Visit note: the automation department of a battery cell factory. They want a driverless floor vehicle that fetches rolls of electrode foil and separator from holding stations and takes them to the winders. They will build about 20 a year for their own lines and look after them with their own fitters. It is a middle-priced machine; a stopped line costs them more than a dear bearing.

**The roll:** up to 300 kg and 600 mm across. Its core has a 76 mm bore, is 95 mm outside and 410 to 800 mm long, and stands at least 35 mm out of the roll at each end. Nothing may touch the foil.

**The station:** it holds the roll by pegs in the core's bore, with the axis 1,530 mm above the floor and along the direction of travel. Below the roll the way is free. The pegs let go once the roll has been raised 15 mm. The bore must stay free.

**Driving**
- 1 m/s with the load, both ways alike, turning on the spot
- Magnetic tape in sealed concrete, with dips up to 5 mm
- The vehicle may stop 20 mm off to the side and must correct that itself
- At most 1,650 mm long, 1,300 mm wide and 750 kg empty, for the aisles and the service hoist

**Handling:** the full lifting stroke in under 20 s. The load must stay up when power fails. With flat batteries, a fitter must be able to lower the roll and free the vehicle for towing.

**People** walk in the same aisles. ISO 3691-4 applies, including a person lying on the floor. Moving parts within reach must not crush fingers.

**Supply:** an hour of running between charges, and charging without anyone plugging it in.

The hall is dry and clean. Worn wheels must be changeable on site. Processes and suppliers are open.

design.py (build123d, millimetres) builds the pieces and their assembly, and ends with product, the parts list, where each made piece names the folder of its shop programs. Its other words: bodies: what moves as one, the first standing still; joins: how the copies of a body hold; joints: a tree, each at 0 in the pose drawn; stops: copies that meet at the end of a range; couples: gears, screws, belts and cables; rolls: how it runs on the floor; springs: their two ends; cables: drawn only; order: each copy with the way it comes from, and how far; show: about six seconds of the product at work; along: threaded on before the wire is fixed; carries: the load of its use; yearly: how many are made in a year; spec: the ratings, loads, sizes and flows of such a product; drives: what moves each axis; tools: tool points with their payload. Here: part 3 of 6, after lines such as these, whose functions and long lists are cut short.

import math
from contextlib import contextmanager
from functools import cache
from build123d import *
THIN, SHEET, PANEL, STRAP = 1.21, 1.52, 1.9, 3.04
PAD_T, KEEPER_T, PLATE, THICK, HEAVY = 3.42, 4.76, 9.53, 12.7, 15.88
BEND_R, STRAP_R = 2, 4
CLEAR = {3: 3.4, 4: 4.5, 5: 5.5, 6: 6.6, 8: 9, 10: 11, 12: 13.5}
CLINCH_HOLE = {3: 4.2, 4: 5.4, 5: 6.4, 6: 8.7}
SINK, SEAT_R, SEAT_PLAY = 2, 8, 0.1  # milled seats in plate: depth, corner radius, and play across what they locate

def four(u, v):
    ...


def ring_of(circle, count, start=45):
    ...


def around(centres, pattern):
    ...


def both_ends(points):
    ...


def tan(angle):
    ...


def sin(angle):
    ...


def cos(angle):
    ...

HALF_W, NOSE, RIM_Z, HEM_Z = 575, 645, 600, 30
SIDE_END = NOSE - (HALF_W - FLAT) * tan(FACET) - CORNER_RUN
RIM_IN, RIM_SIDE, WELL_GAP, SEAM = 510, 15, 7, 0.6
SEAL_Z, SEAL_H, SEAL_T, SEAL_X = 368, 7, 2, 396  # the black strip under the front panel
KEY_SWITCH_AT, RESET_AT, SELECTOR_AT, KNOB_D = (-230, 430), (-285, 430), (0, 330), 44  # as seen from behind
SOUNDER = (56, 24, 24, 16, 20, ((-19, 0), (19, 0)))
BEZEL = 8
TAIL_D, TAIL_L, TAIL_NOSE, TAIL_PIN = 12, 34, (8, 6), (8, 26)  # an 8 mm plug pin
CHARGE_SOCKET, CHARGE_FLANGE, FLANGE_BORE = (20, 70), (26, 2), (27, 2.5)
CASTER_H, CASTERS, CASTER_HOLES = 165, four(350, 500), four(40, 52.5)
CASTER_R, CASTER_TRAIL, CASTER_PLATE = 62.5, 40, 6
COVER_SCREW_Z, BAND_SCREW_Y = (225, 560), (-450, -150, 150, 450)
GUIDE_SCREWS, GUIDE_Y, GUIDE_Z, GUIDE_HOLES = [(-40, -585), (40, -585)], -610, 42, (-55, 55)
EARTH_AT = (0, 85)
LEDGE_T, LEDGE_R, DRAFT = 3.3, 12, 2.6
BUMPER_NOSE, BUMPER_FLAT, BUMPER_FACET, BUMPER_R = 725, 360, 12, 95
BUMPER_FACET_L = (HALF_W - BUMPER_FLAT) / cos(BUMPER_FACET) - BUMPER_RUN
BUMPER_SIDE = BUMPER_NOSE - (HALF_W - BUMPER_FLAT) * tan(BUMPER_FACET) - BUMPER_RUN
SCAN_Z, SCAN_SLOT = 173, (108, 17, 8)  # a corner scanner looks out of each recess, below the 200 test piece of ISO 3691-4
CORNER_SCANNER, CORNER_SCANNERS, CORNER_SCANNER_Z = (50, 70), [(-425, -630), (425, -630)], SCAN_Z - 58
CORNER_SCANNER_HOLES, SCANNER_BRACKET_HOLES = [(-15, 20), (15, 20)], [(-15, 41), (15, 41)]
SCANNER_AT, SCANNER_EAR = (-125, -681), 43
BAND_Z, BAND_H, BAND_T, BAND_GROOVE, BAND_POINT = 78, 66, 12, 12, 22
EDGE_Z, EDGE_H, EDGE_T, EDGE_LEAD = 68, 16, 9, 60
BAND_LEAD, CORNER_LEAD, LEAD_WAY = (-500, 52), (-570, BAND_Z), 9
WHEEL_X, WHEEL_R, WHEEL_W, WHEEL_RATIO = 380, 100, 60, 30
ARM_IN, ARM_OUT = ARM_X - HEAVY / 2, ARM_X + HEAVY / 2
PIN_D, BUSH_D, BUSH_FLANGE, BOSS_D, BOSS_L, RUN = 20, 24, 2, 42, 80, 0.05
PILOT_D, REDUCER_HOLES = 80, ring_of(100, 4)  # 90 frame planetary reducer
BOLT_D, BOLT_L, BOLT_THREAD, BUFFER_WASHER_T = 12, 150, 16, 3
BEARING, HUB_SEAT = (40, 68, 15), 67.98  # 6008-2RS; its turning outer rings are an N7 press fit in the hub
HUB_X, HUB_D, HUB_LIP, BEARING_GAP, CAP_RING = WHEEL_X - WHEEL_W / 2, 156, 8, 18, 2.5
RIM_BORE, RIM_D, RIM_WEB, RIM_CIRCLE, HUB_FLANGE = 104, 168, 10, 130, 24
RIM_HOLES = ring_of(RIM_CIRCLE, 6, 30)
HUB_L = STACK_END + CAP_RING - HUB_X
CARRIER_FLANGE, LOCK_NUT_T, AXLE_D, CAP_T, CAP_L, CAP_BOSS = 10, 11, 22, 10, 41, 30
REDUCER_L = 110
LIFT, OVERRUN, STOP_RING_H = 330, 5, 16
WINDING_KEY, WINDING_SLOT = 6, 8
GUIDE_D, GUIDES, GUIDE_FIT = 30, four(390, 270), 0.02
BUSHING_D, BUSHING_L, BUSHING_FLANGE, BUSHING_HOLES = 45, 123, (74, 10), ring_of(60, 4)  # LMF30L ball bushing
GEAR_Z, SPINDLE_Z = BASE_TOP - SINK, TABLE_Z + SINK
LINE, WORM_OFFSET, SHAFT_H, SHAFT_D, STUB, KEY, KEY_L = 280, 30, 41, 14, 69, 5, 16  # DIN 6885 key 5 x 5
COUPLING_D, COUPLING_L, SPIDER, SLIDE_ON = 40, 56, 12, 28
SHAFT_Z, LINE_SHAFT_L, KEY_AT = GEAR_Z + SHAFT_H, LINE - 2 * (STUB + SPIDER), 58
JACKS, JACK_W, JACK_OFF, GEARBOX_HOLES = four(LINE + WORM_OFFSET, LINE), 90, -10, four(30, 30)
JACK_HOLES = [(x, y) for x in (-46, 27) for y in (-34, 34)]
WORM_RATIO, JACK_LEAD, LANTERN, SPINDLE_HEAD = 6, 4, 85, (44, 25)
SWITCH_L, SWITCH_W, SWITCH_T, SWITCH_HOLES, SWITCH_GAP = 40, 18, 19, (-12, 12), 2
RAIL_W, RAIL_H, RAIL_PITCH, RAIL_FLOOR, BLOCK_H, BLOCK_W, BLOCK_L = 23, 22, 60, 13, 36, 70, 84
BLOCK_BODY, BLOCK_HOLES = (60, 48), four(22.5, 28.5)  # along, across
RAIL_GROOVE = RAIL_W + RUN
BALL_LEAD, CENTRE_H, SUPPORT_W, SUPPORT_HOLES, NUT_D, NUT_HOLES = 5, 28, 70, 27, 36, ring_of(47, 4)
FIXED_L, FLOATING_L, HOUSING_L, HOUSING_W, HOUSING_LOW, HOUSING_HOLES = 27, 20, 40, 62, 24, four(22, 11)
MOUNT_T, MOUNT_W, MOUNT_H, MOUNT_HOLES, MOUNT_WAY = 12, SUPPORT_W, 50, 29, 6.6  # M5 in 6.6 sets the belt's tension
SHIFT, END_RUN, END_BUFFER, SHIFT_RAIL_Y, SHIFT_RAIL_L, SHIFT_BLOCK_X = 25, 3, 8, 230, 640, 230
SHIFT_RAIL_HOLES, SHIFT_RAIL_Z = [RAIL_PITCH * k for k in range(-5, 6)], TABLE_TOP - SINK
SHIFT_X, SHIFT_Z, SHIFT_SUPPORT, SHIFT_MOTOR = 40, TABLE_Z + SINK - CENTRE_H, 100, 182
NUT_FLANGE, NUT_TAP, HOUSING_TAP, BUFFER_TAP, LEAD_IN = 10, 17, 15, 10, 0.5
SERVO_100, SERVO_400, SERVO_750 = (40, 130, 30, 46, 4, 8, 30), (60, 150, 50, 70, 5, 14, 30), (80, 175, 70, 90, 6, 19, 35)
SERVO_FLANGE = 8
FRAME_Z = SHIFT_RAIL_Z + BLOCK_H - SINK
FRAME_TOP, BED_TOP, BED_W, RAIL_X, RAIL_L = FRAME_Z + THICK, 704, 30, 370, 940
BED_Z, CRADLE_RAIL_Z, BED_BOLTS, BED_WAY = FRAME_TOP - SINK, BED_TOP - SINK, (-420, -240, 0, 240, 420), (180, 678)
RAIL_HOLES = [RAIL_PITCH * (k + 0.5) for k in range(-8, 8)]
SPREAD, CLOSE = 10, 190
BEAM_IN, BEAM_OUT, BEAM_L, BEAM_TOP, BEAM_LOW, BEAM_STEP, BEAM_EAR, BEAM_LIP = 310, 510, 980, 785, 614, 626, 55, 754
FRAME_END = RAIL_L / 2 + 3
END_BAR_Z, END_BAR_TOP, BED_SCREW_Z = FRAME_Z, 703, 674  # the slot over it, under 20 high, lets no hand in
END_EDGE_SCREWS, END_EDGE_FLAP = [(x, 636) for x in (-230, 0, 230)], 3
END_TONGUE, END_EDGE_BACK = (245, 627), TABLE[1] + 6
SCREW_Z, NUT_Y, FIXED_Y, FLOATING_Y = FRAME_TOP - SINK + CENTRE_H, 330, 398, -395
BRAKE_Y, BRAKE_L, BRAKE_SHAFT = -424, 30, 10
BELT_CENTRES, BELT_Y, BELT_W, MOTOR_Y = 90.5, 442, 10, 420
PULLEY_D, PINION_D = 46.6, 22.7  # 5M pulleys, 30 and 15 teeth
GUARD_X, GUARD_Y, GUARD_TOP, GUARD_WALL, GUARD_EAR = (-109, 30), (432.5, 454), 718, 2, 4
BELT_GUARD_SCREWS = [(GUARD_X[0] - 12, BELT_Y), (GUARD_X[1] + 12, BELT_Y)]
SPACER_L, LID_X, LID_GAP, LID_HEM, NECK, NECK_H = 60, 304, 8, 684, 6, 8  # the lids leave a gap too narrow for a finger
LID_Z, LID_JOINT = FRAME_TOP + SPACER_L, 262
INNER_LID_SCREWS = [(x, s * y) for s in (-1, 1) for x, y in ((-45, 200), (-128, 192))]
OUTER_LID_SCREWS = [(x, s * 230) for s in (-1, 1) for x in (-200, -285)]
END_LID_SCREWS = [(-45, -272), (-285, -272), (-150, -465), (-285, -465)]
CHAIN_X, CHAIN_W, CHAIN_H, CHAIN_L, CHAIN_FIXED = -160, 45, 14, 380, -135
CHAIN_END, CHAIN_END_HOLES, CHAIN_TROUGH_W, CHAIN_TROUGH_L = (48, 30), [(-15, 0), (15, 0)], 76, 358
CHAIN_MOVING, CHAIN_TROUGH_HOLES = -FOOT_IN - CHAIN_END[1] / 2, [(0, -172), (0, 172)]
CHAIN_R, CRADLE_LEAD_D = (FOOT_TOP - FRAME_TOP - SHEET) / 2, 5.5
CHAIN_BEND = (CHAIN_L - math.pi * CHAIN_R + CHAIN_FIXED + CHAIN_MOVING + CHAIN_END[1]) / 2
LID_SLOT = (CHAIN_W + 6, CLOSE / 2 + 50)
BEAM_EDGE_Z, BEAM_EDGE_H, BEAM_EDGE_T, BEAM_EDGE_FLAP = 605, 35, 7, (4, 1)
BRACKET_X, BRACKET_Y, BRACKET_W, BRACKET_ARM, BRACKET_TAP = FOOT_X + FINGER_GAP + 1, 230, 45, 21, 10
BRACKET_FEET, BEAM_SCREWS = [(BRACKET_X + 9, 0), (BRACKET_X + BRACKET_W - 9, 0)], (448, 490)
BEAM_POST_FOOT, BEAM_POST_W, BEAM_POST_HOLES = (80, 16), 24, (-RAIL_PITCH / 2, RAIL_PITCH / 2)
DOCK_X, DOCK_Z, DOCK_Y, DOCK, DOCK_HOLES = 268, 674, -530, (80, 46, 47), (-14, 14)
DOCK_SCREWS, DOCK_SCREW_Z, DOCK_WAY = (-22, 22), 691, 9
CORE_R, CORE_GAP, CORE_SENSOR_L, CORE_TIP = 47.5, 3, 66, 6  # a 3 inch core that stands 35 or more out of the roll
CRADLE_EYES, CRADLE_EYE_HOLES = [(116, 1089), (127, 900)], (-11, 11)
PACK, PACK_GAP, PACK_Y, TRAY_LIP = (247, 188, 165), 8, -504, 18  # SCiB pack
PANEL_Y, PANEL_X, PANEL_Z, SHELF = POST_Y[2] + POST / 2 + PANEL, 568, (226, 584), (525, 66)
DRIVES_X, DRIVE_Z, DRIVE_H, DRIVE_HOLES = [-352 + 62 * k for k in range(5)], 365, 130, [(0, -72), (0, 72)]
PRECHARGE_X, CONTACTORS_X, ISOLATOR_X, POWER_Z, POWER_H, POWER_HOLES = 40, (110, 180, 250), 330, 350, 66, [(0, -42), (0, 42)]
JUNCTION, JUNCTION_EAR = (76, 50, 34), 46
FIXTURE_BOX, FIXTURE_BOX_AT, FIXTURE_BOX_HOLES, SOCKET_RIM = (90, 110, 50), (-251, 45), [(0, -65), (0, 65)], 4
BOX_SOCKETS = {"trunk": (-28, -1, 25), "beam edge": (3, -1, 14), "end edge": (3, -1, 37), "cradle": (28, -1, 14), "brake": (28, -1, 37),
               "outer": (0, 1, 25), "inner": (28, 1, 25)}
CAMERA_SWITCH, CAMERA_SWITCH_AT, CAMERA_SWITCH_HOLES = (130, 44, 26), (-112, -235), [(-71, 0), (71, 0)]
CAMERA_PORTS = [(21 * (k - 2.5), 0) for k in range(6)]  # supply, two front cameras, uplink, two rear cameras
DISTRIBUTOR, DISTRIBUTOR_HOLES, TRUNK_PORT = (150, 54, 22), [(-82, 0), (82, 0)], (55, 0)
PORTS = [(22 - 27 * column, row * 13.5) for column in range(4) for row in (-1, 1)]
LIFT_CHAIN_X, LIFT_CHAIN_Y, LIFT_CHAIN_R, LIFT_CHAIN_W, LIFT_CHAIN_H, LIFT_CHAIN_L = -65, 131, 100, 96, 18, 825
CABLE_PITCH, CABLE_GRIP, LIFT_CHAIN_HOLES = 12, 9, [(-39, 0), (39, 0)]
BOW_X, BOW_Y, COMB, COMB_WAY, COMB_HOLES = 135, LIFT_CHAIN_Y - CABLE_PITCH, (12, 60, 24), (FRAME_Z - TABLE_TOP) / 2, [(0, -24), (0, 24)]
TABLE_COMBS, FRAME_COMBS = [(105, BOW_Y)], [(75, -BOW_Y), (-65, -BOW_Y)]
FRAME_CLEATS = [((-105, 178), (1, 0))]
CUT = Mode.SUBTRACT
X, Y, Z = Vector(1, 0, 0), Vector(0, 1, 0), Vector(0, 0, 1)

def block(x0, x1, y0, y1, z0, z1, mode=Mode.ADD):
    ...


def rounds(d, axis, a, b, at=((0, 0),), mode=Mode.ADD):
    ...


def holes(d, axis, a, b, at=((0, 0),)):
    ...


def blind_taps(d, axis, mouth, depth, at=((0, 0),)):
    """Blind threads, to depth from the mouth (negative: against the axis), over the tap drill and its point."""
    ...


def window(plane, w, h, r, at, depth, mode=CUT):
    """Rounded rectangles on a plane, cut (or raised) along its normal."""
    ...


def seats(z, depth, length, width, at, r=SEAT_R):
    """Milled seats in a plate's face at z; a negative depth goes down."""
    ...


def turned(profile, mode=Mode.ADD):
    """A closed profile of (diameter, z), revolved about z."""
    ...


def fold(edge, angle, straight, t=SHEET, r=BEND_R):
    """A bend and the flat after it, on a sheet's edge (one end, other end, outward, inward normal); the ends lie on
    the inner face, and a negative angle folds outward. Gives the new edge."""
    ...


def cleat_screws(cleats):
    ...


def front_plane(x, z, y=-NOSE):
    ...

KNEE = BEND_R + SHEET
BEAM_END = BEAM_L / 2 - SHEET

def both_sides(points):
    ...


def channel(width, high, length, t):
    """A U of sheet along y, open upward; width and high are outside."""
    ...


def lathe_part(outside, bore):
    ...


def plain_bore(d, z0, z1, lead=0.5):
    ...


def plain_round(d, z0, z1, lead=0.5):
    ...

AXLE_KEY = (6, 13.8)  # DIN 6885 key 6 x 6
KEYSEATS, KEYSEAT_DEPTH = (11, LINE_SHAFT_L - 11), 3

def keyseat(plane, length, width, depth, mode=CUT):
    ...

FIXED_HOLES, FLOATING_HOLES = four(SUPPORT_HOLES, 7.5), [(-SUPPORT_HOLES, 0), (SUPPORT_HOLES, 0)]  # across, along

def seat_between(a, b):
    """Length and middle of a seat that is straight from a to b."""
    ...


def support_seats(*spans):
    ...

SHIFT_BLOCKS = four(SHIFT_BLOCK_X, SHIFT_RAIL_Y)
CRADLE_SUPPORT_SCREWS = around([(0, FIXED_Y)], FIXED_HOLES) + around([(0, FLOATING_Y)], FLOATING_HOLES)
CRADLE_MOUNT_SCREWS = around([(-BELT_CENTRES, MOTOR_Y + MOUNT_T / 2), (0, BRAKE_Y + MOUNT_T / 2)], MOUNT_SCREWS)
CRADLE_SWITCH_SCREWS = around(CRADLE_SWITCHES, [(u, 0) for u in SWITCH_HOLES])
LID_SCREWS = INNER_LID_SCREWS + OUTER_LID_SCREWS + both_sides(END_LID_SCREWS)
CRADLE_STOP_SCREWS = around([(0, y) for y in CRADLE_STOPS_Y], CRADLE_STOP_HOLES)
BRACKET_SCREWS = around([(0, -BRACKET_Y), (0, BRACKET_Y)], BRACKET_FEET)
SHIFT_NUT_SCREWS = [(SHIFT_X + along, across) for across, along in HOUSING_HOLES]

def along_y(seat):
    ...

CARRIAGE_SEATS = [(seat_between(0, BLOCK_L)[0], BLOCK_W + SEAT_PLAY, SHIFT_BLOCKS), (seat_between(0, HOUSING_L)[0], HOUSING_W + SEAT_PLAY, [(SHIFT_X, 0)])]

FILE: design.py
FRAME_SEATS = [(BED_W + SEAT_PLAY, seat_between(-FRAME_END, FRAME_END)[0], both_sides([(RAIL_X, 0)])),
               (MOUNT_W + 4, seat_between(0, MOUNT_T)[0], [(-BELT_CENTRES, MOTOR_Y + MOUNT_T / 2)]),
               *map(along_y, support_seats((FIXED_Y - FIXED_L / 2, BELT_Y + 6), (BRAKE_Y, FLOATING_Y + FLOATING_L / 2)))]
FRAME_CLAMPS = four(325, 370) + four(325, 80) + four(105, 290)  # it is screwed to the mill's plate through these
CHAIN_TROUGH_SCREWS = around([(CHAIN_X, 0)], CHAIN_TROUGH_HOLES)


@cache
def fixture_frame_blank():
    with BuildPart() as part:
        block(-RAIL_X - BED_W, RAIL_X + BED_W, -FRAME_END, FRAME_END, 0, THICK)
        window(Plane.XY, 2 * (BRACKET_X + BRACKET_W), 50, 8, both_ends([(0, BRACKET_Y)]), THICK, Mode.ADD)
        window(Plane.XY, 113, 330, 25, both_ends([(143.5, 0)]), THICK)
        window(Plane.XY, 212, 132, 25, both_ends([(193, 99)]), THICK)
        window(Plane.XY, 156, 140, 25, four(221, 370), THICK)
        holes(CLEAR[8], "Z", 0, THICK, around(SHIFT_BLOCKS, BLOCK_HOLES) + both_sides([(RAIL_X, y) for y in BED_BOLTS]))
        holes(CLEAR[6], "Z", 0, THICK, SHIFT_NUT_SCREWS + FRAME_CLAMPS)
        holes(CLEAR[5], "Z", 0, THICK, both_ends(BRACKET_SCREWS))
        holes(6, "Z", 0, THICK, both_ends(CRADLE_STOP_SCREWS))
        holes(5, "Z", 0, THICK, CRADLE_SUPPORT_SCREWS + CRADLE_MOUNT_SCREWS)
        holes(4, "Z", 0, THICK, CRADLE_SWITCH_SCREWS + BELT_GUARD_SCREWS + cleat_screws(FRAME_CLEATS))
        holes(4, "Z", 0, THICK, around(FRAME_COMBS, COMB_HOLES) + around([CAMERA_SWITCH_AT], CAMERA_SWITCH_HOLES))
        holes(4, "Z", 0, THICK, both_ends(around([FIXTURE_BOX_AT], FIXTURE_BOX_HOLES) + LID_SCREWS + CHAIN_TROUGH_SCREWS))
    return part.part


@cache
def make_fixture_frame():
    with BuildPart() as part:
        add(fixture_frame_blank())
        for seat in CARRIAGE_SEATS:
            seats(0, SINK, *seat)
        for seat in FRAME_SEATS:
            seats(THICK, -SINK, *seat)
    return part.part


# Eight lids close the frame between the beams. With the cradles at home each comes off alone, by four screws.
LID_SPLIT = CHAIN_X - LID_SLOT[0] / 2


@cache
def make_inner_lid():
    """Over the screw and the camera switch; its notch slips sideways off the energy chain."""
    with BuildPart() as part:
        block(LID_SPLIT + SEAM, -LID_GAP / 2, -LID_JOINT, LID_JOINT, LID_Z, LID_Z + SHEET)
        window(Plane.XY.offset(LID_Z), 2 * LID_SLOT[0], LID_SLOT[1], 5, [(LID_SPLIT, CHAIN_BEND + CLOSE / 4 + 40)], SHEET)
        holes(CLEAR[4], "Z", LID_Z, LID_Z + SHEET, INNER_LID_SCREWS)
    return part.part


@cache
def make_outer_lid():
    """Over a fixture box; it lifts straight out between the energy chain and the beam."""
    outer = KNEE - LID_X
    with BuildPart() as part:
        block(outer, LID_SPLIT, -LID_JOINT, LID_JOINT, LID_Z, LID_Z + SHEET)
        fold(((outer, -LID_JOINT, LID_Z), (outer, LID_JOINT, LID_Z), -X, -Z), 90, LID_Z - BEND_R - LID_HEM)
        holes(CLEAR[4], "Z", LID_Z, LID_Z + SHEET, OUTER_LID_SCREWS)
    return part.part


@cache
def make_end_lid():
    """Over the belt and motor, or the brake; it slides out over the end bar. Turned over, it serves the right."""
    with BuildPart() as part:
        block(-LID_X, -LID_GAP / 2, -FRAME_END, -LID_JOINT - SEAM, -SHEET / 2, SHEET / 2)
        fillet(part.edges().filter_by(Axis.Z), 2)
        holes(CLEAR[4], "Z", -SHEET / 2, SHEET / 2, END_LID_SCREWS)
    return part.part


@cache
def make_chain_trough():
    """Carries the lower run of a cradle's energy chain, and closes the lid's slot from below."""
    with BuildPart() as part:
        channel(CHAIN_TROUGH_W, SPACER_L - 2, CHAIN_TROUGH_L, SHEET)
        holes(CLEAR[4], "Z", 0, SHEET, CHAIN_TROUGH_HOLES)
        holes(CLINCH_HOLE[4], "Z", 0, SHEET, around([(0, CHAIN_FIXED)], CHAIN_END_HOLES))
    return part.part


@cache
def make_belt_guard():
    (x0, x1), (y0, y1), top, wall, axis = GUARD_X, GUARD_Y, GUARD_TOP - FRAME_TOP, GUARD_WALL, SCREW_Z - FRAME_TOP
    with BuildPart() as part:
        block(x0, x1, y0, y1, 0, top)
        fillet(part.edges().filter_by(Axis.Y).group_by(Axis.Z)[-1], 3)
        window(Plane.XY, x1 - x0 + 40, 14, 4, [((x0 + x1) / 2, BELT_Y)], GUARD_EAR, Mode.ADD)
        block(x0 + wall, x1 - wall, y0 + wall, y1 - wall, 0, top - wall, CUT)
        for x, d in ((0, 31), (-BELT_CENTRES, 11)):
            holes(d, "Y", y0, y0 + wall, [(x, axis)])
            block(x - d / 2, x + d / 2, y0, y0 + wall, 0, axis, CUT)
        holes(CLEAR[4], "Z", 0, GUARD_EAR, BELT_GUARD_SCREWS)
    return part.part


BED_H, BED_TAP = BED_TOP - BED_Z, 14
BED_GROOVE = (seat_between(-FRAME_END, FRAME_END)[0], RAIL_GROOVE, [(0, 0)])


@cache
def make_rail_bed():
    """Screwed into a groove of the frame; its own groove locates the rail."""
    with BuildPart() as part:
        block(-FRAME_END, FRAME_END, -BED_W / 2, BED_W / 2, 0, BED_H)
        seats(BED_H, -SINK, *BED_GROOVE)
        blind_taps(6, "Z", BED_H - SINK, -BED_TAP, [(x, 0) for x in RAIL_HOLES])
        blind_taps(8, "Z", 0, BED_TAP - 2, [(x, 0) for x in BED_BOLTS])
        for s in (-1, 1):
            blind_taps(8, "X", s * FRAME_END, -s * BED_TAP, [(0, BED_SCREW_Z - BED_Z)])
        holes(LEAD_WAY, "Y", -BED_W / 2, BED_W / 2, [(BED_WAY[0], BED_WAY[1] - BED_Z)])
    return part.part


@cache
def make_end_bar():
    """The fixture's cross member; its tongue carries the safety edge below it."""
    end, (tongue, low) = RAIL_X + BED_W, END_TONGUE
    with BuildPart() as part:
        with BuildSketch(Plane.XZ) as outline:
            right = [(tongue, low), (tongue, END_BAR_Z), (end, END_BAR_Z), (end, END_BAR_TOP)]
            Polygon(*right, *((-x, z) for x, z in reversed(right)), align=None)
            fillet(outline.vertices(), 5)
        extrude(amount=PLATE)
        holes(CLEAR[8], "Y", -PLATE, 0, [(s * RAIL_X, BED_SCREW_Z) for s in (-1, 1)])
        holes(5, "Y", -PLATE, 0, END_EDGE_SCREWS)
        holes(5, "Y", -PLATE, 0, [(s * DOCK_X + x, DOCK_SCREW_Z) for s in (-1, 1) for x in DOCK_SCREWS])
        holes(DOCK_WAY, "Y", -PLATE, 0, [(s * DOCK_X, DOCK_SCREW_Z) for s in (-1, 1)])
    return part.part


@cache
def make_beam_bracket():
    """Carries a beam cover, a finger's gap outside the cradles' feet."""
    top, outer = BEAM_TOP - SHEET, BEAM_OUT - 8
    with BuildPart() as part:
        with BuildSketch(Plane.XZ) as outline:
            Polygon((BRACKET_X, FRAME_TOP), (BRACKET_X + BRACKET_W, FRAME_TOP), (BRACKET_X + BRACKET_W, top - 3 * BRACKET_ARM), (outer, top - BRACKET_ARM),
                    (outer, top), (BRACKET_X, top), align=None)
            fillet([v for v in outline.vertices() if v.Y > FRAME_TOP + 1], 5)
        extrude(amount=PLATE / 2, both=True)
        blind_taps(5, "Z", FRAME_TOP, BRACKET_TAP, BRACKET_FEET)
        blind_taps(5, "Z", top, -BRACKET_TAP, [(x, 0) for x in BEAM_SCREWS])
    return part.part


BEAM_POST_Z = CRADLE_RAIL_Z + RAIL_H
BEAM_POST_H = BEAM_TOP - SHEET - BEAM_POST_Z


@cache
def make_beam_post():
    """Stands on the middle of a rail, where no foot comes, and carries the inner side of a beam cover."""
    length, high = BEAM_POST_FOOT
    with BuildPart() as part:
        with BuildSketch(Plane.XZ) as outline:
            right = [(length / 2, 0), (length / 2, high), (BEAM_POST_W / 2, high), (BEAM_POST_W / 2, BEAM_POST_H)]
            Polygon(*right, *((-x, z) for x, z in reversed(right)), align=None)
            fillet([v for v in outline.vertices() if v.Y > 1], 4)
        extrude(amount=HEAVY / 2, both=True)
        holes(CLEAR[6], "Z", 0, high, [(x, 0) for x in BEAM_POST_HOLES])
        blind_taps(5, "Z", BEAM_POST_H, -BRACKET_TAP)
    return part.part


# ---------------------------------------------------------------- bought parts

CAP_HEAD = {3: (5.5, 2.5), 4: (7, 3), 5: (8.5, 4), 6: (10, 5), 8: (13, 6), 10: (16, 8), 12: (18, 10)}
BUTTON_HEAD = {3: (5.7, 1.65, 2), 4: (7.6, 2.2, 2.5), 5: (9.5, 2.75, 3), 6: (10.5, 3.3, 4), 8: (14, 4.4, 5), 10: (17.5, 5.5, 6)}


def hexagon(across, z0, z1, mode=Mode.ADD):
    with BuildSketch(Plane.XY.offset(z0)) as sketch:
        RegularPolygon(across / 2, 6, major_radius=False)
    extrude(sketch.sketch, amount=z1 - z0, dir=Z, mode=mode)


def shank(d, length):
    tip = min(0.12 * d, 0.6)
    return [(0, -length), (d - 2 * tip, -length), (d, tip - length), (d, 0)]


@cache
def make_cap_screw(d, length):
    head, key = CAP_HEAD[d]
    with BuildPart() as part:
        turned([*shank(d, length), (head, 0), (head, 0.9 * d), (0.9 * head, d), (0, d)])
        hexagon(key, 0.45 * d, d, CUT)
    return part.part


@cache
def make_button_screw(d, length):
    head, high, key = BUTTON_HEAD[d]
    with BuildPart() as part:
        turned([*shank(d, length), (head, 0), (head, 0.15 * high), (0.9 * head, 0.4 * high), (0.42 * head + 0.8, high), (0, high)])
        hexagon(key, 0.35 * high, high, CUT)
    return part.part


@cache
def make_countersunk_screw(d, length):
    with BuildPart() as part:
        turned([*shank(d, length)[:3], (d, -0.62 * d), (2.24 * d, 0), (0, 0)])
        hexagon(0.625 * d, -0.44 * d, 0, CUT)
    return part.part


@cache
def make_hex_bolt(d, length):
    with BuildPart() as part:
        turned([*shank(d, length), (0, 0)])
        hexagon(10, 0, 4)
    return part.part


@cache
def make_set_screw(d, length):
    with BuildPart() as part:
        turned([*shank(d, length), (0, 0)])
        hexagon(d / 2, -0.4 * length, 0, CUT)
    return part.part


@cache
def make_shoulder_bolt():
    with BuildPart() as part:
        turned([*shank(10, BOLT_L + BOLT_THREAD)[:3], (10, -BOLT_L), (BOLT_D, -BOLT_L), (BOLT_D, 0), (18, 0), (18, 9), (0, 9)])
        hexagon(6, 4, 9, CUT)
    return part.part


@cache
def make_ring(bore, outside, high):
    with BuildPart() as part:
        rounds(outside, "Z", 0, high)
        holes(bore, "Z", 0, high)
    return part.part


@cache
def make_nut(d, across, high):
    with BuildPart() as part:
        hexagon(across, 0, high)
        holes(d, "Z", 0, high)
    return part.part


@cache
def make_lock_nut(d, outside, high):
    with BuildPart() as part:
        turned([(d, 0), (outside - 10 * outside / 58, 0), (outside, 2), (outside, high), (d, high)])
        with PolarLocations(outside / 2, 4):
            Box(4, 5, 3 * high, mode=CUT)
    return part.part


@cache
def make_clinch_nut(d):
    body, high = {4: (7.9, 2), 6: (11, 4)}[d]
    with BuildPart() as part:
        turned([(d, -0.9), (CLINCH_HOLE[d], -0.9), (CLINCH_HOLE[d], 0), (body, 0), (body, high), (d, high)])
    return part.part


@cache
def make_rod(d, z0, z1, lead):
    """A dowel, a stud or a threaded rod."""
    with BuildPart() as part:
        lathe_part(plain_round(d, z0, z1, lead), [])
    return part.part


@cache
def make_knurled_nut():
    with BuildPart() as part:
        turned([(6, 0), (12, 0), (12, 7.8), (24, 7.8), (24, 13.8), (6, 13.8)])
    return part.part

@cache
def make_spacer_bolt():
    with BuildPart() as part:
        hexagon(7, 0, SPACER_L)
        turned([*shank(4, 8), (0, 0)])
        holes(4, "Z", SPACER_L - 10, SPACER_L)
    return part.part


@cache
def make_key(width, length):
    with BuildPart() as part:
        keyseat(Plane.XY, length, width, width, Mode.ADD)
    return part.part


@cache
def make_bush():
    with BuildPart() as part:
        turned([(PIN_D, -18), (BUSH_D - 0.8, -18), (BUSH_D + 0.045, -17), (BUSH_D + 0.045, 0), (28, 0), (28, BUSH_FLANGE), (PIN_D, BUSH_FLANGE)])
    return part.part


@cache
def make_bearing_ring(outer):
    bore, outside, wide = BEARING
    race = [(49.2, 0.5), (49.2, 3), (46, wide / 2), (49.2, wide - 3), (49.2, wide - 0.5)]
    with BuildPart() as part:
        if outer:  # with the balls and seals
            turned([(outside, 0), (outside, wide), (60, wide), (60, wide - 0.5), *((d + 0.1, z) for d, z in reversed(race)), (60, 0.5), (60, 0)])
        else:
            turned([(bore, 0), (49.2, 0), *race, (49.2, wide), (bore, wide)])
    return part.part


@cache
def make_tyre():
    with BuildPart() as part:
        rounds(2 * WHEEL_R, "Z", 0, WHEEL_W)
        fillet(part.edges().filter_by(GeomType.CIRCLE), 6)
        holes(RIM_D, "Z", 0, WHEEL_W)
    return part.part


@cache
def make_wheel_rim():
    band, web = RIM_D - 8, HUB_FLANGE + RIM_WEB
    with BuildPart() as part:
        turned([(RIM_D, 0), (RIM_D, WHEEL_W), (band, WHEEL_W), (band, web), (RIM_BORE, web), (RIM_BORE, HUB_FLANGE + 1), (RIM_BORE + 2, HUB_FLANGE),
                (band, HUB_FLANGE), (band, 0)])
        holes(CLEAR[8], "Z", HUB_FLANGE, web, RIM_HOLES)
    return part.part


def servo_plug(size):
    """Where a servo's cable leaves its plug."""
    return Vector(0, size[0] / 2 + 16, 22 - size[1])


SAFETY_ENCODER = (50, 24)
ENCODER_PLUG = Vector(0, servo_plug(SERVO_400).Y, -SERVO_400[1] - SAFETY_ENCODER[1] / 2)


def rotor_profile(size, room):
    """Shaft, magnets, brake disc and encoder disc; with room, the hollow that they turn in."""
    frame, length, _, _, _, shaft, _ = size
    drum, disc, stem = 0.5 * frame + 2 * room, 0.7 * frame + 2 * room, shaft + 2 * min(room, RUN)
    steps = [(drum, -14, -0.55 * length), (disc, -0.66 * length, -0.66 * length - 4), (disc, 12 - length, 10 - length)]
    profile = [(0, 6), (stem, 6)]
    for d, z0, z1 in steps:
        profile += [(stem, z0 + room), (d, z0 + room), (d, z1 - room), (stem, z1 - room)]
    return profile[:-1] + [(0, 10 - length - room)]


@cache
def make_servo_case(size):
    frame, length, pilot, circle, screw, _, _ = size
    at = ring_of(circle, 4)
    with BuildPart() as part:
        window(Plane.XY, frame, frame, 2, [(0, 0)], -length, Mode.ADD)
        for x, y in at:
            relief = CAP_HEAD[screw][0] / 2 + 0.7
            block(x - math.copysign(relief, x), 2 * x, y - math.copysign(relief, y), 2 * y, -length, -SERVO_FLANGE, CUT)
        rounds(pilot, "Z", 0, 2.5)
        block(-10, 10, frame / 2, servo_plug(size).Y, 10 - length, 34 - length)
        if size is SERVO_400:
            rounds(SAFETY_ENCODER[0], "Z", -length - SAFETY_ENCODER[1], -length)
            rounds(15, "Y", 0, ENCODER_PLUG.Y, [(0, ENCODER_PLUG.Z)])
        holes(CLEAR[screw], "Z", -SERVO_FLANGE, 0, at)
        turned(rotor_profile(size, 0.3), CUT)
    return part.part


@cache
def make_servo_rotor(size):
    shaft, out = size[5:]
    with BuildPart() as part:
        turned(rotor_profile(size, 0))
        turned([(0, 6), (shaft, 6), (shaft, out - 0.5), (shaft - 1, out), (0, out)])
        block(-shaft, shaft, shaft / 2 - 0.5, shaft, 10, out, CUT)
    return part.part


AXLE_END = HUB_X + HUB_L + CAP_L - ARM_IN
AXLE_KEY_Z, AXLE_KEY_L, AXLE_KEY_FLOOR = AXLE_END - CAP_BOSS / 2, 28, AXLE_D / 2 - 3.5


@cache
def make_reducer_housing():
    with BuildPart() as part:
        turned([(0, 4), (PILOT_D - 0.04, 4), (PILOT_D - 0.04, 0), (118, 0), (118, -14), (88, -14), (88, -85), (0, -85)])
        window(Plane.XY.offset(-85), 64, 64, 3, [(0, 0)], 85 - REDUCER_L, Mode.ADD)
        turned([(0, 4), (AXLE_D + 0.1, 4), (AXLE_D + 0.1, -19.9), (66, -19.9), (66, -75.1), (26.1, -75.1), (26.1, 3 - REDUCER_L),
                (SERVO_400[2] + RUN, 3 - REDUCER_L), (SERVO_400[2] + RUN, -REDUCER_L), (0, -REDUCER_L)], CUT)
        holes(8, "Z", -14, 0, REDUCER_HOLES)
        holes(5, "Z", -REDUCER_L, 14 - REDUCER_L, ring_of(SERVO_400[3], 4))
    return part.part


@cache
def make_reducer_output():
    with BuildPart() as part:
        turned([(0, -66), (64, -66), (64, -20), (AXLE_D - 0.01, -20), (AXLE_D - 0.01, AXLE_END - 1), (AXLE_D - 2, AXLE_END), (0, AXLE_END)])
        keyseat(Plane((0, AXLE_KEY_FLOOR, AXLE_KEY_Z), x_dir=Z, z_dir=Y), AXLE_KEY_L, AXLE_KEY[0], 4)
    return part.part


@cache
def make_reducer_input():
    with BuildPart() as part:
        turned([(0, -66.1), (40, -66.1), (40, -75), (26, -75), (26, 4 - REDUCER_L), (0, 4 - REDUCER_L)])
        holes(SERVO_400[5], "Z", -REDUCER_L, SERVO_400[6] + 1 - REDUCER_L)
        block(-0.75, 0.75, -13, 0, -REDUCER_L, SERVO_400[6] - REDUCER_L, CUT)
    return part.part


KINGPIN = [(0, 143), (30, 143), (30, 150), (56, 150), (56, 155), (0, 155)]


@cache
def make_caster_plate():
    with BuildPart() as part:
        window(Plane.XY.offset(CASTER_H), 110, 135, 10, [(0, 0)], -CASTER_PLATE, Mode.ADD)
        rounds(84, "Z", 145, CASTER_H - CASTER_PLATE)
        turned([(0, 143), (30.1, 143), (30.1, 149.95), (56.1, 149.95), (56.1, 155.05), (0, 155.05)], CUT)
        holes(CLEAR[10], "Z", 150, CASTER_H, CASTER_HOLES)
    return part.part


@cache
def make_caster_fork():
    with BuildPart() as part:
        turned(KINGPIN)
        rounds(84, "Z", 134, 144.95)
        for s in (-1, 1):
            with BuildSketch(Plane.YZ.offset(s * 26)) as leg:
                Polygon((-28, 138), (CASTER_TRAIL - 16, CASTER_R - 16), (CASTER_TRAIL + 18, CASTER_R - 16), (CASTER_TRAIL + 18, CASTER_R + 20), (28, 138), align=None)
                fillet(leg.vertices().group_by(Axis.Y)[0], 14)
            extrude(amount=s * 5)
        rounds(15, "X", -31, 31, [(CASTER_TRAIL, CASTER_R)])
        for s in (-1, 1):
            rounds(24, "X", s * 25.1, s * 26, [(CASTER_TRAIL, CASTER_R)])
    return part.part


@cache
def make_caster_wheel():
    with BuildPart() as part:
        rounds(2 * CASTER_R, "Z", -25, 25)
        fillet(part.edges().filter_by(GeomType.CIRCLE), 8)
        for s in (-1, 1):
            turned([(44, s * 25), (48, s * 14), (90, s * 14), (96, s * 25)], CUT)
        holes(15.1, "Z", -25, 25)
    return part.part


def keyed_stub(side):
    """A gearbox's shaft end along z, with its key."""
    rounds(SHAFT_D, "Z", 0 if side > 0 else -STUB, STUB if side > 0 else 0)
    keyseat(Plane((0, SHAFT_D / 2 - KEYSEAT_DEPTH, side * KEY_AT), x_dir=Z, z_dir=Y), KEY_L, KEY, KEY, Mode.ADD)


@cache
def make_jack_housing():
    with BuildPart() as part:
        window(Plane.XY, JACK_W, JACK_W, 4, [(JACK_OFF, 0)], 2 * SHAFT_H, Mode.ADD)
        rounds(46, "Z", 2 * SHAFT_H, 100)
        rounds(32, "Z", -LIFT - 15, 0)
        holes(20.1, "Z", -LIFT - 12, 100)
        holes(40, "Y", -20.1, 20.1, [(-WORM_OFFSET, SHAFT_H)])
        holes(SHAFT_D + 0.1, "Y", -JACK_W / 2, JACK_W / 2, [(-WORM_OFFSET, SHAFT_H)])
        holes(8, "Z", 0, 18, JACK_HOLES)
    return part.part


@cache
def make_jack_worm():
    """Its free end takes a hexagon key."""
    with BuildPart() as part:
        rounds(39, "Z", -20, 20)
        keyed_stub(-1)
        rounds(SHAFT_D, "Z", 0, STUB)
        hexagon(WINDING_KEY, STUB - 10, STUB, CUT)
    return part.part


@cache
def make_jack_spindle():
    """Tr20 x 4; z = 0 is its head's face."""
    with BuildPart() as part:
        rounds(20, "Z", GEAR_Z - LIFT - SPINDLE_Z, -SPINDLE_HEAD[1])
        rounds(SPINDLE_HEAD[0], "Z", -SPINDLE_HEAD[1], 0)
        holes(10, "Z", -22, 0)
    return part.part


MITRE = [(0, 17), (33, 17), (47, 24), (40, 30), (0, 30)]


def gearbox(lantern):
    """Bevel gearbox: the through shaft lies along x, the pinion comes from -y."""
    with BuildPart() as part:
        window(Plane.XY.offset(-SHAFT_H), 2 * SHAFT_H, 2 * SHAFT_H, 4, [(0, 0)], 2 * SHAFT_H, Mode.ADD)
        if lantern:
            window(Plane.XZ.offset(SHAFT_H), 80, 80, 3, [(0, 0)], LANTERN - SHAFT_H, Mode.ADD)
            holes(SERVO_750[2] + RUN, "Y", -LANTERN, 3 - LANTERN)
            holes(6, "Y", -LANTERN, 16 - LANTERN, ring_of(SERVO_750[3], 4))
        block(-30.1, 30.1, -30.1, 30.1, -25, 25, CUT)
        holes(SHAFT_D + 0.1, "X", -SHAFT_H, SHAFT_H)
        holes(32.1 if lantern else SHAFT_D + 0.1, "Y", -LANTERN, 0)
        holes(8, "Z", -SHAFT_H, 14 - SHAFT_H, GEARBOX_HOLES)
    return part.part


@cache
def make_centre_gearbox():
    return gearbox(True)


@cache
def make_side_gearbox():
    return gearbox(False)


@cache
def make_gearbox_shaft():
    with BuildPart() as part:
        turned(MITRE)
        rounds(24, "Z", -30, -24)
        for s in (-1, 1):
            keyed_stub(s)
    return part.part


@cache
def make_gearbox_pinion(hollow):
    with BuildPart() as part:
        turned(MITRE)
        if hollow:
            rounds(32, "Z", 30, LANTERN - 4)
            holes(SERVO_750[5], "Z", LANTERN - SERVO_750[6] - 1, LANTERN)
            block(-0.75, 0.75, -16, 0, LANTERN - SERVO_750[6], LANTERN, CUT)
        else:
            keyed_stub(1)
            block(-SHAFT_D, SHAFT_D, -SHAFT_D, SHAFT_D, 0, 17, CUT)
            rounds(22, "Z", SHAFT_H + 0.1, SHAFT_H + 3)
    return part.part


def jaw_coupling(d, length, spider):
    lathe_part(plain_round(d, -length / 2, length / 2, 1), [])
    turned([(d - 2, -spider / 2), (d, -spider / 2), (d, spider / 2), (d - 2, spider / 2)], CUT)
    for s in (-1, 1):
        block(-0.75, 0.75, -d / 2, 0, s * (spider / 2 + 2), s * length / 2, CUT)


@cache
def make_line_coupling():
    with BuildPart() as part:
        jaw_coupling(COUPLING_D, COUPLING_L, SPIDER)
        turned([(0, -COUPLING_L / 2), *plain_bore(SHAFT_D, -COUPLING_L / 2, COUPLING_L / 2), (0, COUPLING_L / 2)], CUT)
        block(-KEY / 2, KEY / 2, 0, SHAFT_D / 2 + 2.3, -COUPLING_L, COUPLING_L, CUT)
    return part.part


@cache
def make_shift_coupling():
    with BuildPart() as part:
        jaw_coupling(30, 36, 8)
        holes(SERVO_100[5], "Z", -18, -3)
        holes(12, "Z", 0, 18)
    return part.part


@cache
def make_ball_bushing():
    flange, thick = BUSHING_FLANGE
    with BuildPart() as part:
        turned([(GUIDE_D + RUN, 0), (flange, 0), (flange, thick), (BUSHING_D, thick), (BUSHING_D, BUSHING_L - 1), (BUSHING_D - 2, BUSHING_L),
                (GUIDE_D + 1, BUSHING_L), (GUIDE_D + RUN, BUSHING_L - 1)])
        holes(CLEAR[6], "Z", 0, thick, BUSHING_HOLES)
    return part.part


def rail_section(room):
    w, waist = RAIL_W / 2 + room, RAIL_W / 2 - 3 + room
    right = [(w, 0), (w, 9 + room), (waist, 12 + room), (waist, 15 - room), (w, 18 - room), (w, RAIL_H + room)]
    with BuildSketch(Plane.YZ) as sketch:
        Polygon(*right, *((-y, z) for y, z in reversed(right)), align=None)
    return sketch.sketch


def rail(length, at):
    with BuildPart() as part:
        extrude(rail_section(0), amount=length / 2, both=True)
        holes(7, "Z", 0, RAIL_H, [(x, 0) for x in at])
        holes(11, "Z", RAIL_FLOOR, RAIL_H, [(x, 0) for x in at])
    return part.part


@cache
def make_shift_rail():
    return rail(SHIFT_RAIL_L, SHIFT_RAIL_HOLES)


@cache
def make_cradle_rail():
    return rail(RAIL_L, RAIL_HOLES)


@cache
def make_rail_block():
    with BuildPart() as part:
        block(-BLOCK_L / 2, BLOCK_L / 2, -BLOCK_BODY[1] / 2, BLOCK_BODY[1] / 2, 5.5, BLOCK_H - 1)
        block(-BLOCK_BODY[0] / 2, BLOCK_BODY[0] / 2, -BLOCK_W / 2, BLOCK_W / 2, BLOCK_H - 14, BLOCK_H)
        extrude(rail_section(RUN), amount=BLOCK_L, both=True, mode=CUT)
        holes(8, "Z", BLOCK_H - 14, BLOCK_H, BLOCK_HOLES)
    return part.part


SUPPORT_SHOULDER, SCREW_NUT_T = 12, 8


def support(length, at):
    with BuildPart() as part:
        block(-SUPPORT_W / 2, SUPPORT_W / 2, -CENTRE_H, SUPPORT_SHOULDER, -length / 2, length / 2)
        block(-20, 20, SUPPORT_SHOULDER, 20, -length / 2, length / 2)
        holes(22.1, "Z", -length, length)
        holes(28.1, "Z", -6.05, 6.05)
        holes(CLEAR[5], "Y", -CENTRE_H, SUPPORT_SHOULDER, at)
    return part.part


@cache
def make_fixed_support():
    return support(FIXED_L, FIXED_HOLES)


@cache
def make_floating_support():
    return support(FLOATING_L, FLOATING_HOLES)


@cache
def make_support_ring(length):
    """The inner rings and spacers of a support's bearings."""
    with BuildPart() as part:
        rounds(22, "Z", -length / 2, length / 2)
        rounds(28, "Z", -6, 6)
        holes(15, "Z", -length, length)
    return part.part


def ball_screw(floating, fixed, tail):
    """Along z: floating and fixed are the middles of its supports; the drive end lies beyond the fixed one."""
    shoulder, journal = fixed - FIXED_L / 2, fixed + FIXED_L / 2 + SCREW_NUT_T + 0.5
    start = floating - FLOATING_L / 2 - 2
    with BuildPart() as part:
        turned([(0, start), (14, start), (15, start + 0.5), (15, floating + FLOATING_L / 2), (20, floating + FLOATING_L / 2), (20, shoulder),
                (15, shoulder), (15, journal), (12, journal), (12, tail - 0.5), (11, tail), (0, tail)])
        block(-6, 6, 5.5, 6, journal + 2, tail, CUT)
    return part.part


SHIFT_TAIL, CRADLE_TAIL = 146, BELT_Y + 8


@cache
def make_shift_screw():
    return ball_screw(-SHIFT_SUPPORT, SHIFT_SUPPORT, SHIFT_TAIL)


@cache
def make_cradle_screw():
    """Its floating end runs on into the brake."""
    end = BRAKE_Y - BRAKE_L + 6
    with BuildPart() as part:
        add(ball_screw(FLOATING_Y, FIXED_Y, CRADLE_TAIL))
        turned([(0, end), (BRAKE_SHAFT - 1, end), (BRAKE_SHAFT, end + 0.5), (BRAKE_SHAFT, FLOATING_Y), (0, FLOATING_Y)])
        block(-BRAKE_SHAFT, BRAKE_SHAFT, BRAKE_SHAFT / 2 - 0.5, BRAKE_SHAFT, end, BRAKE_Y, CUT)
    return part.part


def brake_rotor(room):
    hub, disc = 16 + 2 * min(room, RUN), 24 + 2 * room
    return [(0, 2.5), (hub, 2.5), (hub, room - 14), (disc, room - 14), (disc, -18 - room), (hub, -18 - room), (hub, 4 - BRAKE_L - room), (0, 4 - BRAKE_L - room)]


@cache
def make_screw_brake():
    frame, _, pilot, circle, screw, _, _ = SERVO_100
    with BuildPart() as part:
        window(Plane.XY, frame, frame, 2, [(0, 0)], -SERVO_FLANGE, Mode.ADD)
        rounds(circle - 9, "Z", -BRAKE_L, 0)
        rounds(pilot, "Z", 0, 2.5)
        holes(CLEAR[screw], "Z", -SERVO_FLANGE, 0, ring_of(circle, 4))
        turned(brake_rotor(0.3), CUT)
    return part.part


@cache
def make_screw_brake_hub():
    """Its bore has a flat, like the screw's end."""
    with BuildPart() as part:
        turned(brake_rotor(0))
        holes(BRAKE_SHAFT, "Z", -BRAKE_L, 2.5)
        block(-3, 3, BRAKE_SHAFT / 2 - 0.5, BRAKE_SHAFT / 2 + 0.5, 4 - BRAKE_L, -1)
    return part.part


@cache
def make_ball_nut():
    with BuildPart() as part:
        rounds(58, "Z", -NUT_FLANGE, 0)
        for s in (-1, 1):
            block(-30, 30, s * 22, s * 30, -NUT_FLANGE, 0, CUT)
        turned([(0, 0), (NUT_D, 0), (NUT_D, 40), (NUT_D - 2, 41), (0, 41)])
        holes(20.1, "Z", -NUT_FLANGE, 41)
        holes(CLEAR[6], "Z", -NUT_FLANGE, 0, NUT_HOLES)
    return part.part


PULLEY_SCREW_Z = -12


@cache
def make_screw_pulley():
    with BuildPart() as part:
        rounds(PULLEY_D, "Z", -6, 6)
        rounds(28, "Z", -18, -6)
        holes(12.02, "Z", -18, 6)
        holes(4, "Y", 0, 14, [(0, PULLEY_SCREW_Z)])
    return part.part


@cache
def make_motor_pulley():
    with BuildPart() as part:
        rounds(PINION_D, "Z", -6, 6)
        for s in (-1, 1):
            rounds(27, "Z", s * 6, s * 7)
        holes(SERVO_100[5] + 0.02, "Z", -7, 7)
        holes(4, "Y", 0, 12)
    return part.part


@cache
def make_belt():
    with BuildPart() as part:
        for thick, mode in ((1.8, Mode.ADD), (0, CUT)):
            big, small = PULLEY_D / 2 + thick, PINION_D / 2 + thick
            lean = math.degrees(math.asin((big - small) / BELT_CENTRES))
            with BuildSketch():
                Circle(big)
                with Locations((BELT_CENTRES, 0)):
                    Circle(small)
                upper = [(big * sin(lean), big * cos(lean)), (BELT_CENTRES + small * sin(lean), small * cos(lean))]
                Polygon(*((x, -y) for x, y in upper), *reversed(upper), align=None)
            extrude(amount=BELT_W / 2, both=True, mode=mode)
    return part.part


@cache
def make_end_buffer():
    with BuildPart() as part:
        turned([(0, -9), (6, -9), (6, 0), (16, 0), (16, END_BUFFER - 2), (12, END_BUFFER), (0, END_BUFFER)])
    return part.part


SWITCH_FLOOR = 12


@cache
def make_limit_switch():
    at = [(x, 0) for x in SWITCH_HOLES]
    with BuildPart() as part:
        window(Plane.XY, SWITCH_L, SWITCH_W, 2, [(0, 0)], SWITCH_T, Mode.ADD)
        holes(CLEAR[4], "Z", 0, SWITCH_T, at)
        holes(8, "Z", SWITCH_FLOOR, SWITCH_T, at)
    return part.part


@cache
def make_panel_unit(unit):
    w, h, body_w, body_h, depth, at = unit
    with BuildPart() as part:
        window(Plane.XY, w, h, 11.5 if unit is SOUNDER else 3, [(0, 0)], BEZEL, Mode.ADD)
        chamfer(part.edges().group_by(Axis.Z)[-1], 1)
        window(Plane.XY.offset(BEZEL), min(w - 10, body_w + 14), min(h - 10, body_h + 14), 2, [(0, 0)], -0.8)
        window(Plane.XY, body_w, body_h, 2, [(0, 0)], -depth, Mode.ADD)
        rounds(11, "Z", -depth - 8, -depth)
        holes(3, "Z", 0, 6, at)
    return part.part


@cache
def make_button(head, high):
    with BuildPart() as part:
        rounds(head, "Z", high - 12, high)
        fillet(part.edges().group_by(Axis.Z)[-1], min(8, head / 5))
        rounds(29, "Z", 0, high - 11)
        rounds(22, "Z", -14, 0)
        rounds(19, "Z", -42, -14)
    return part.part


@cache
def make_service_socket():
    with BuildPart() as part:
        add(make_button(30, 13))
        holes(5, "Z", 1, 13, [(-6, 0), (6, 0)])
    return part.part


@cache
def make_key_switch():
    with BuildPart() as part:
        add(make_button(30, 13))
        block(-1, 1, -5, 5, 3, 13, CUT)
    return part.part


@cache
def make_antenna():
    with BuildPart() as part:
        turned([(0, -16), (12, -16), (12, 0), (20, 0), (20, 16), (14, 22), (13, 74), (9, 80), (0, 80)])
    return part.part


@cache
def make_scanner():
    with BuildPart() as part:
        window(Plane.XY, 68, 62, 22, [(0, 0)], 32, Mode.ADD)
        turned([(0, 32), (54, 32), (54, 46), (66, 48), (66, 70), (56, 76), (44, 80), (0, 80)])
        window(Plane.XY, 2 * SCANNER_EAR + 14, 16, 6, [(0, 0)], 4, Mode.ADD)
        holes(CLEAR[5], "Z", 0, 4, [(-SCANNER_EAR, 0), (SCANNER_EAR, 0)])
    return part.part


@cache
def make_corner_scanner():
    (size, high), scan = CORNER_SCANNER, SCAN_Z - CORNER_SCANNER_Z
    with BuildPart() as part:
        window(Plane.XY, size, size, 6, [(0, 0)], scan - 14, Mode.ADD)
        turned([(0, scan - 14), (size - 4, scan - 14), (size - 6, scan + 8), (size - 12, high), (0, high)])
        holes(4, "Y", size / 2 - 8, size / 2, CORNER_SCANNER_HOLES)
    return part.part


@cache
def make_dock_sensor():
    w, d, h = DOCK
    with BuildPart() as part:
        window(Plane.XY, w, d, 3, [(0, 0)], h, Mode.ADD)
        window(front_plane(0, h / 2, -d / 2), w - 8, h - 8, 2, [(0, 0)], -1)
        holes(6, "Z", 0, 12, [(x, 0) for x in DOCK_HOLES])
    return part.part


@cache
def make_cradle_eye():
    at = [(0, y) for y in CRADLE_EYE_HOLES]
    with BuildPart() as part:
        window(Plane.XY, 22, 36, 4, [(0, 0)], SWITCH_T, Mode.ADD)
        holes(CLEAR[4], "Z", 0, SWITCH_T, at)
        holes(8, "Z", SWITCH_FLOOR, SWITCH_T, at)
    return part.part


@cache
def make_core_sensor():
    with BuildPart() as part:
        rounds(12, "Z", -CORE_SENSOR_L, 0)
        rounds(9, "Z", 0, CORE_TIP)
    return part.part


@cache
def make_guide_sensor():
    with BuildPart() as part:
        window(Plane.XY, 180, 30, 3, [(0, 0)], 18, Mode.ADD)
        holes(CLEAR[4], "Z", 0, 18, [(x, 0) for x in GUIDE_HOLES])
    return part.part


@cache
def make_earthing_strap():
    with BuildPart() as part:
        block(-14, 14, -EARTH_AT[1], 14, 0, 4)
        holes(CLEAR[4], "Z", 0, 4)
    return part.part


def ribbed(x0, x1):
    """The section of the side edges, along x: a foot and two ribs."""
    block(x0, x1, -BAND_H / 2, BAND_H / 2, 0, 4)
    for s in (-1, 1):
        block(x0, x1, s * BAND_GROOVE / 2, s * BAND_H / 2, 4, BAND_T)


@cache
def make_side_edge():
    end = SIDE_END - SEAM
    with BuildPart() as part:
        ribbed(-end, end)
        fillet(part.edges().filter_by(Axis.X).group_by(Axis.Z)[-1], 4)
        holes(BAND_GROOVE - 0.5, "Z", 0, BAND_T, [(y, 0) for y in BAND_SCREW_Y])
    return part.part


@cache
def make_corner_edge():
    """From the end of the bumper's side round its corner; turned over, it serves the other side."""
    straight, sweep = BUMPER_SIDE - SIDE_END - SEAM, 90 - BUMPER_FACET - 4
    with BuildPart() as part:
        ribbed(0, straight)
        fillet(part.edges().filter_by(Axis.X).group_by(Axis.Z)[-1], 4)
        revolve(part.faces().sort_by(Axis.X)[-1], Axis((straight, 0, -BUMPER_R), Y), sweep)
        with BuildSketch(Pos(straight, 0, -BUMPER_R) * Rot(0, sweep, 0)):  # its end tapers toward the front edge
            with Locations((0, -BAND_H / 2), (0, BAND_H / 2)):
                RegularPolygon(BAND_POINT, 4)
        extrude(amount=BUMPER_R + 2 * BAND_T, mode=CUT)
    return part.part


@cache
def make_front_edge():
    back, lead = -BUMPER_NOSE - (BAND_Z - EDGE_Z) * tan(DRAFT), 2 * tan(BUMPER_FACET / 2)
    low, top = EDGE_Z - EDGE_H / 2, EDGE_Z + EDGE_H / 2
    with BuildPart() as part:
        block(lead - BUMPER_FLAT, BUMPER_FLAT - lead, back - EDGE_T, back, low, top)
        for s in (-1, 1):
            x = s * (BUMPER_FLAT - lead)
            fold(((x, back, low), (x, back, top), X * s, Y), BUMPER_FACET, BUMPER_FACET_L + 5, EDGE_T)
    return part.part


@cache
def make_beam_edge():
    """Lies under the outer wall and both ends of a beam, and meets a finger on the top plate before the sheet does."""
    outer, top, (side_flap, end_flap) = BEAM_OUT - SHEET, BEAM_EDGE_Z + BEAM_EDGE_H, BEAM_EDGE_FLAP
    with BuildPart() as part:
        block(BEAM_IN, outer + BEAM_EDGE_T, -BEAM_END - BEAM_EDGE_T, BEAM_END + BEAM_EDGE_T, BEAM_EDGE_Z, BEAM_LOW)
        fillet(part.edges().group_by(Axis.Z)[0], 3)
        block(outer, outer + BEAM_EDGE_T, BEAM_EAR - BEAM_L / 2, BEAM_L / 2 - BEAM_EAR, BEAM_LOW, BEAM_STEP)
        block(BEAM_IN, outer, -BEAM_END, BEAM_END, BEAM_LOW, top)
        block(BEAM_IN, outer - side_flap, end_flap - BEAM_END, BEAM_END - end_flap, BEAM_EDGE_Z, top, CUT)
    return part.part


@cache
def make_end_edge():
    """Fills the overhang of frame and end bar from one beam's edge to the other's, and meets an arm on the top plate before they do."""
    bar, (tongue, low) = -FRAME_END - PLATE, END_TONGUE
    with BuildPart() as part:
        block(SEAM - BEAM_IN, BEAM_IN - SEAM, bar - END_EDGE_FLAP, -END_EDGE_BACK, BEAM_EDGE_Z, FRAME_Z)
        fillet(part.edges().filter_by(Axis.X).group_by(Axis.Z)[0], 8)
        block(-tongue - 6, tongue + 6, bar, 0.3 - FRAME_END, low - 1, FRAME_Z, CUT)
        holes(CLEAR[5], "Y", bar - END_EDGE_FLAP, bar, END_EDGE_SCREWS)
    return part.part


@cache
def make_panel_seal():
    with BuildPart() as part:
        block(-SEAL_X, SEAL_X, -SEAL_T, 0, 0, SEAL_H)
    return part.part


TERMINALS, TERMINAL = [(-90, -62), (90, -62)], (20, 14)


@cache
def make_terminal_boot():
    d, high = TERMINAL
    with BuildPart() as part:
        turned([(d - 0.4, 0), (d + 8, 0), (d + 8, high), (d, high + 4), (10, high + 4), (10, high), (d - 0.4, high)])
    return part.part


@cache
def make_pack():
    with BuildPart() as part:
        window(Plane.XY, *PACK[:2], 6, [(0, 0)], PACK[2], Mode.ADD)
        chamfer(part.edges().group_by(Axis.Z)[0], 2)
        window(Plane.XY, PACK[0] - 40, PACK[1] - 40, 6, [(0, 0)], 4)
        rounds(TERMINAL[0], "Z", PACK[2], PACK[2] + TERMINAL[1], TERMINALS)
        block(-12, 12, -72, -52, PACK[2], PACK[2] + 12)
    return part.part


def tabbed(w, h, depth, at):
    """A case with a mounting tab above and below."""
    with BuildPart() as part:
        window(Plane.XY, w, h, 2, [(0, 0)], depth, Mode.ADD)
        window(Plane.XY, min(w, 30), 2 * at[1][1] + 12, 3, [(0, 0)], 3, Mode.ADD)
        holes(CLEAR[4], "Z", 0, 3, at)
    return part.part


@cache
def make_servo_drive():
    with BuildPart() as part:
        add(tabbed(52, DRIVE_H, 80, DRIVE_HOLES))
        for x in range(-20, -4, 5):
            block(x, x + 2.5, -DRIVE_H / 2, DRIVE_H / 2, 66, 80, CUT)
        for y in (-42, 0, 42):
            block(4, 20, y - 14, y + 14, 80, 86)
    return part.part


@cache
def make_contactor():
    with BuildPart() as part:
        add(tabbed(54, POWER_H, 40, POWER_HOLES))
        rounds(48, "Z", 40, 66)
    return part.part


@cache
def make_fuse_holder():
    with BuildPart() as part:
        add(tabbed(36, POWER_H, 40, POWER_HOLES))
        block(-10, 10, -26, 26, 40, 48)
    return part.part


@cache
def make_precharge_unit():
    return tabbed(36, POWER_H, 50, POWER_HOLES)


@cache
def make_isolator():
    """Its knob stands through the rear panel, and takes a padlock."""
    skin = NOSE + SHEET - PANEL_Y
    with BuildPart() as part:
        add(tabbed(60, POWER_H, 56, POWER_HOLES))
        rounds(26, "Z", 56, skin - 6)
        rounds(KNOB_D, "Z", skin - 6, skin + 4)
        block(-6, 6, -20, 20, skin + 4, skin + 22)
        holes(7, "X", -6, 6, [(10, skin + 13)])
    return part.part


@cache
def make_din_rail(length, at):
    with BuildPart() as part:
        block(-length / 2, length / 2, -13.5, 13.5, 0, 7.5)
        block(-length / 2, length / 2, -17.5, 17.5, 6.5, 7.5)
        block(-length / 2, length / 2, -12.5, 12.5, 1, 7.5, CUT)
        holes(CLEAR[4], "Z", 0, 1, [(x, 0) for x in at])
    return part.part


@cache
def make_din_unit(w, h, depth):
    with BuildPart() as part:
        block(-w / 2, w / 2, -h / 2, h / 2, 3, depth - 14)
        block(-w / 2, w / 2, -h / 4, h / 4, depth - 14, depth)
        block(-w, w, -14, 14, 0, 7.5, CUT)
        block(-w, w, -17.5, 17.5, 6.5, 7.5, CUT)
    return part.part


@cache
def make_junction_box():
    with BuildPart() as part:
        window(Plane.XY, *JUNCTION[:2], 5, [(0, 0)], JUNCTION[2], Mode.ADD)
        window(Plane.XY, 2 * JUNCTION_EAR + 12, 24, 5, [(0, 0)], 3, Mode.ADD)
        holes(CLEAR[4], "Z", 0, 3, [(-JUNCTION_EAR, 0), (JUNCTION_EAR, 0)])
    return part.part


@cache
def make_fixture_box():
    width, length, high = FIXTURE_BOX
    with BuildPart() as part:
        window(Plane.XY, width, length, 4, [(0, 0)], high, Mode.ADD)
        window(Plane.XY, width - 10, 2 * FIXTURE_BOX_HOLES[1][1] + 12, 5, [(0, 0)], 3, Mode.ADD)
        for name, (x, end, z) in BOX_SOCKETS.items():
            rounds(23 if name == "trunk" else 16, "Y", end * length / 2, end * (length / 2 + SOCKET_RIM), [(x, z)])
        holes(CLEAR[4], "Z", 0, 3, FIXTURE_BOX_HOLES)
    return part.part


@cache
def make_camera_switch():
    length, width, high = CAMERA_SWITCH
    with BuildPart() as part:
        window(Plane.XY, length, width, 4, [(0, 0)], high, Mode.ADD)
        window(Plane.XY, 2 * CAMERA_SWITCH_HOLES[1][0] + 12, 24, 5, [(0, 0)], 3, Mode.ADD)
        rounds(16, "Z", high, high + SOCKET_RIM, CAMERA_PORTS)
        holes(CLEAR[4], "Z", 0, 3, CAMERA_SWITCH_HOLES)
    return part.part


@cache
def make_charging_socket():
    (d, length), (flange, thick), (pin, deep) = CHARGE_SOCKET, CHARGE_FLANGE, TAIL_PIN
    with BuildPart() as part:
        turned([(0, -length), (d - 2, -length), (d, 1 - length), (d, 0), (flange, 0), (flange, thick), (pin + 2, thick), (pin, thick - 1), (pin, -deep), (0, -deep)])
    return part.part


@cache
def make_distributor():
    high = DISTRIBUTOR[2]
    with BuildPart() as part:
        window(Plane.XY, *DISTRIBUTOR[:2], 5, [(0, 0)], high, Mode.ADD)
        window(Plane.XY, 2 * DISTRIBUTOR_HOLES[1][0] + 12, 24, 5, [(0, 0)], 3, Mode.ADD)
        for d, bore, at in ((16, 12, PORTS), (27, 20, [TRUNK_PORT])):
            rounds(d, "Z", high, high + 4, at)
            holes(bore, "Z", high, high + 4, at)
        holes(CLEAR[4], "Z", 0, 3, DISTRIBUTOR_HOLES)
    return part.part


@cache
def make_chain_end():
    """An energy chain's end bracket; its comb grips the cable."""
    with BuildPart() as part:
        window(Plane.XY, *CHAIN_END, 2, [(0, 0)], CHAIN_H, Mode.ADD)
        holes(CRADLE_LEAD_D, "Y", -CHAIN_END[1], CHAIN_END[1], [(0, CHAIN_H / 2)])
        holes(CLEAR[4], "Z", 0, CHAIN_H, CHAIN_END_HOLES)
    return part.part


@cache
def make_lift_chain_end():
    with BuildPart() as part:
        window(Plane.XY, LIFT_CHAIN_W, CHAIN_END[1], 2, [(0, 0)], LIFT_CHAIN_H, Mode.ADD)
        holes(CABLE_GRIP, "Y", -CHAIN_END[1], CHAIN_END[1], [(k * CABLE_PITCH, LIFT_CHAIN_H / 2) for k in range(-2, 3)])
        holes(CLEAR[4], "Z", 0, LIFT_CHAIN_H, LIFT_CHAIN_HOLES)
    return part.part
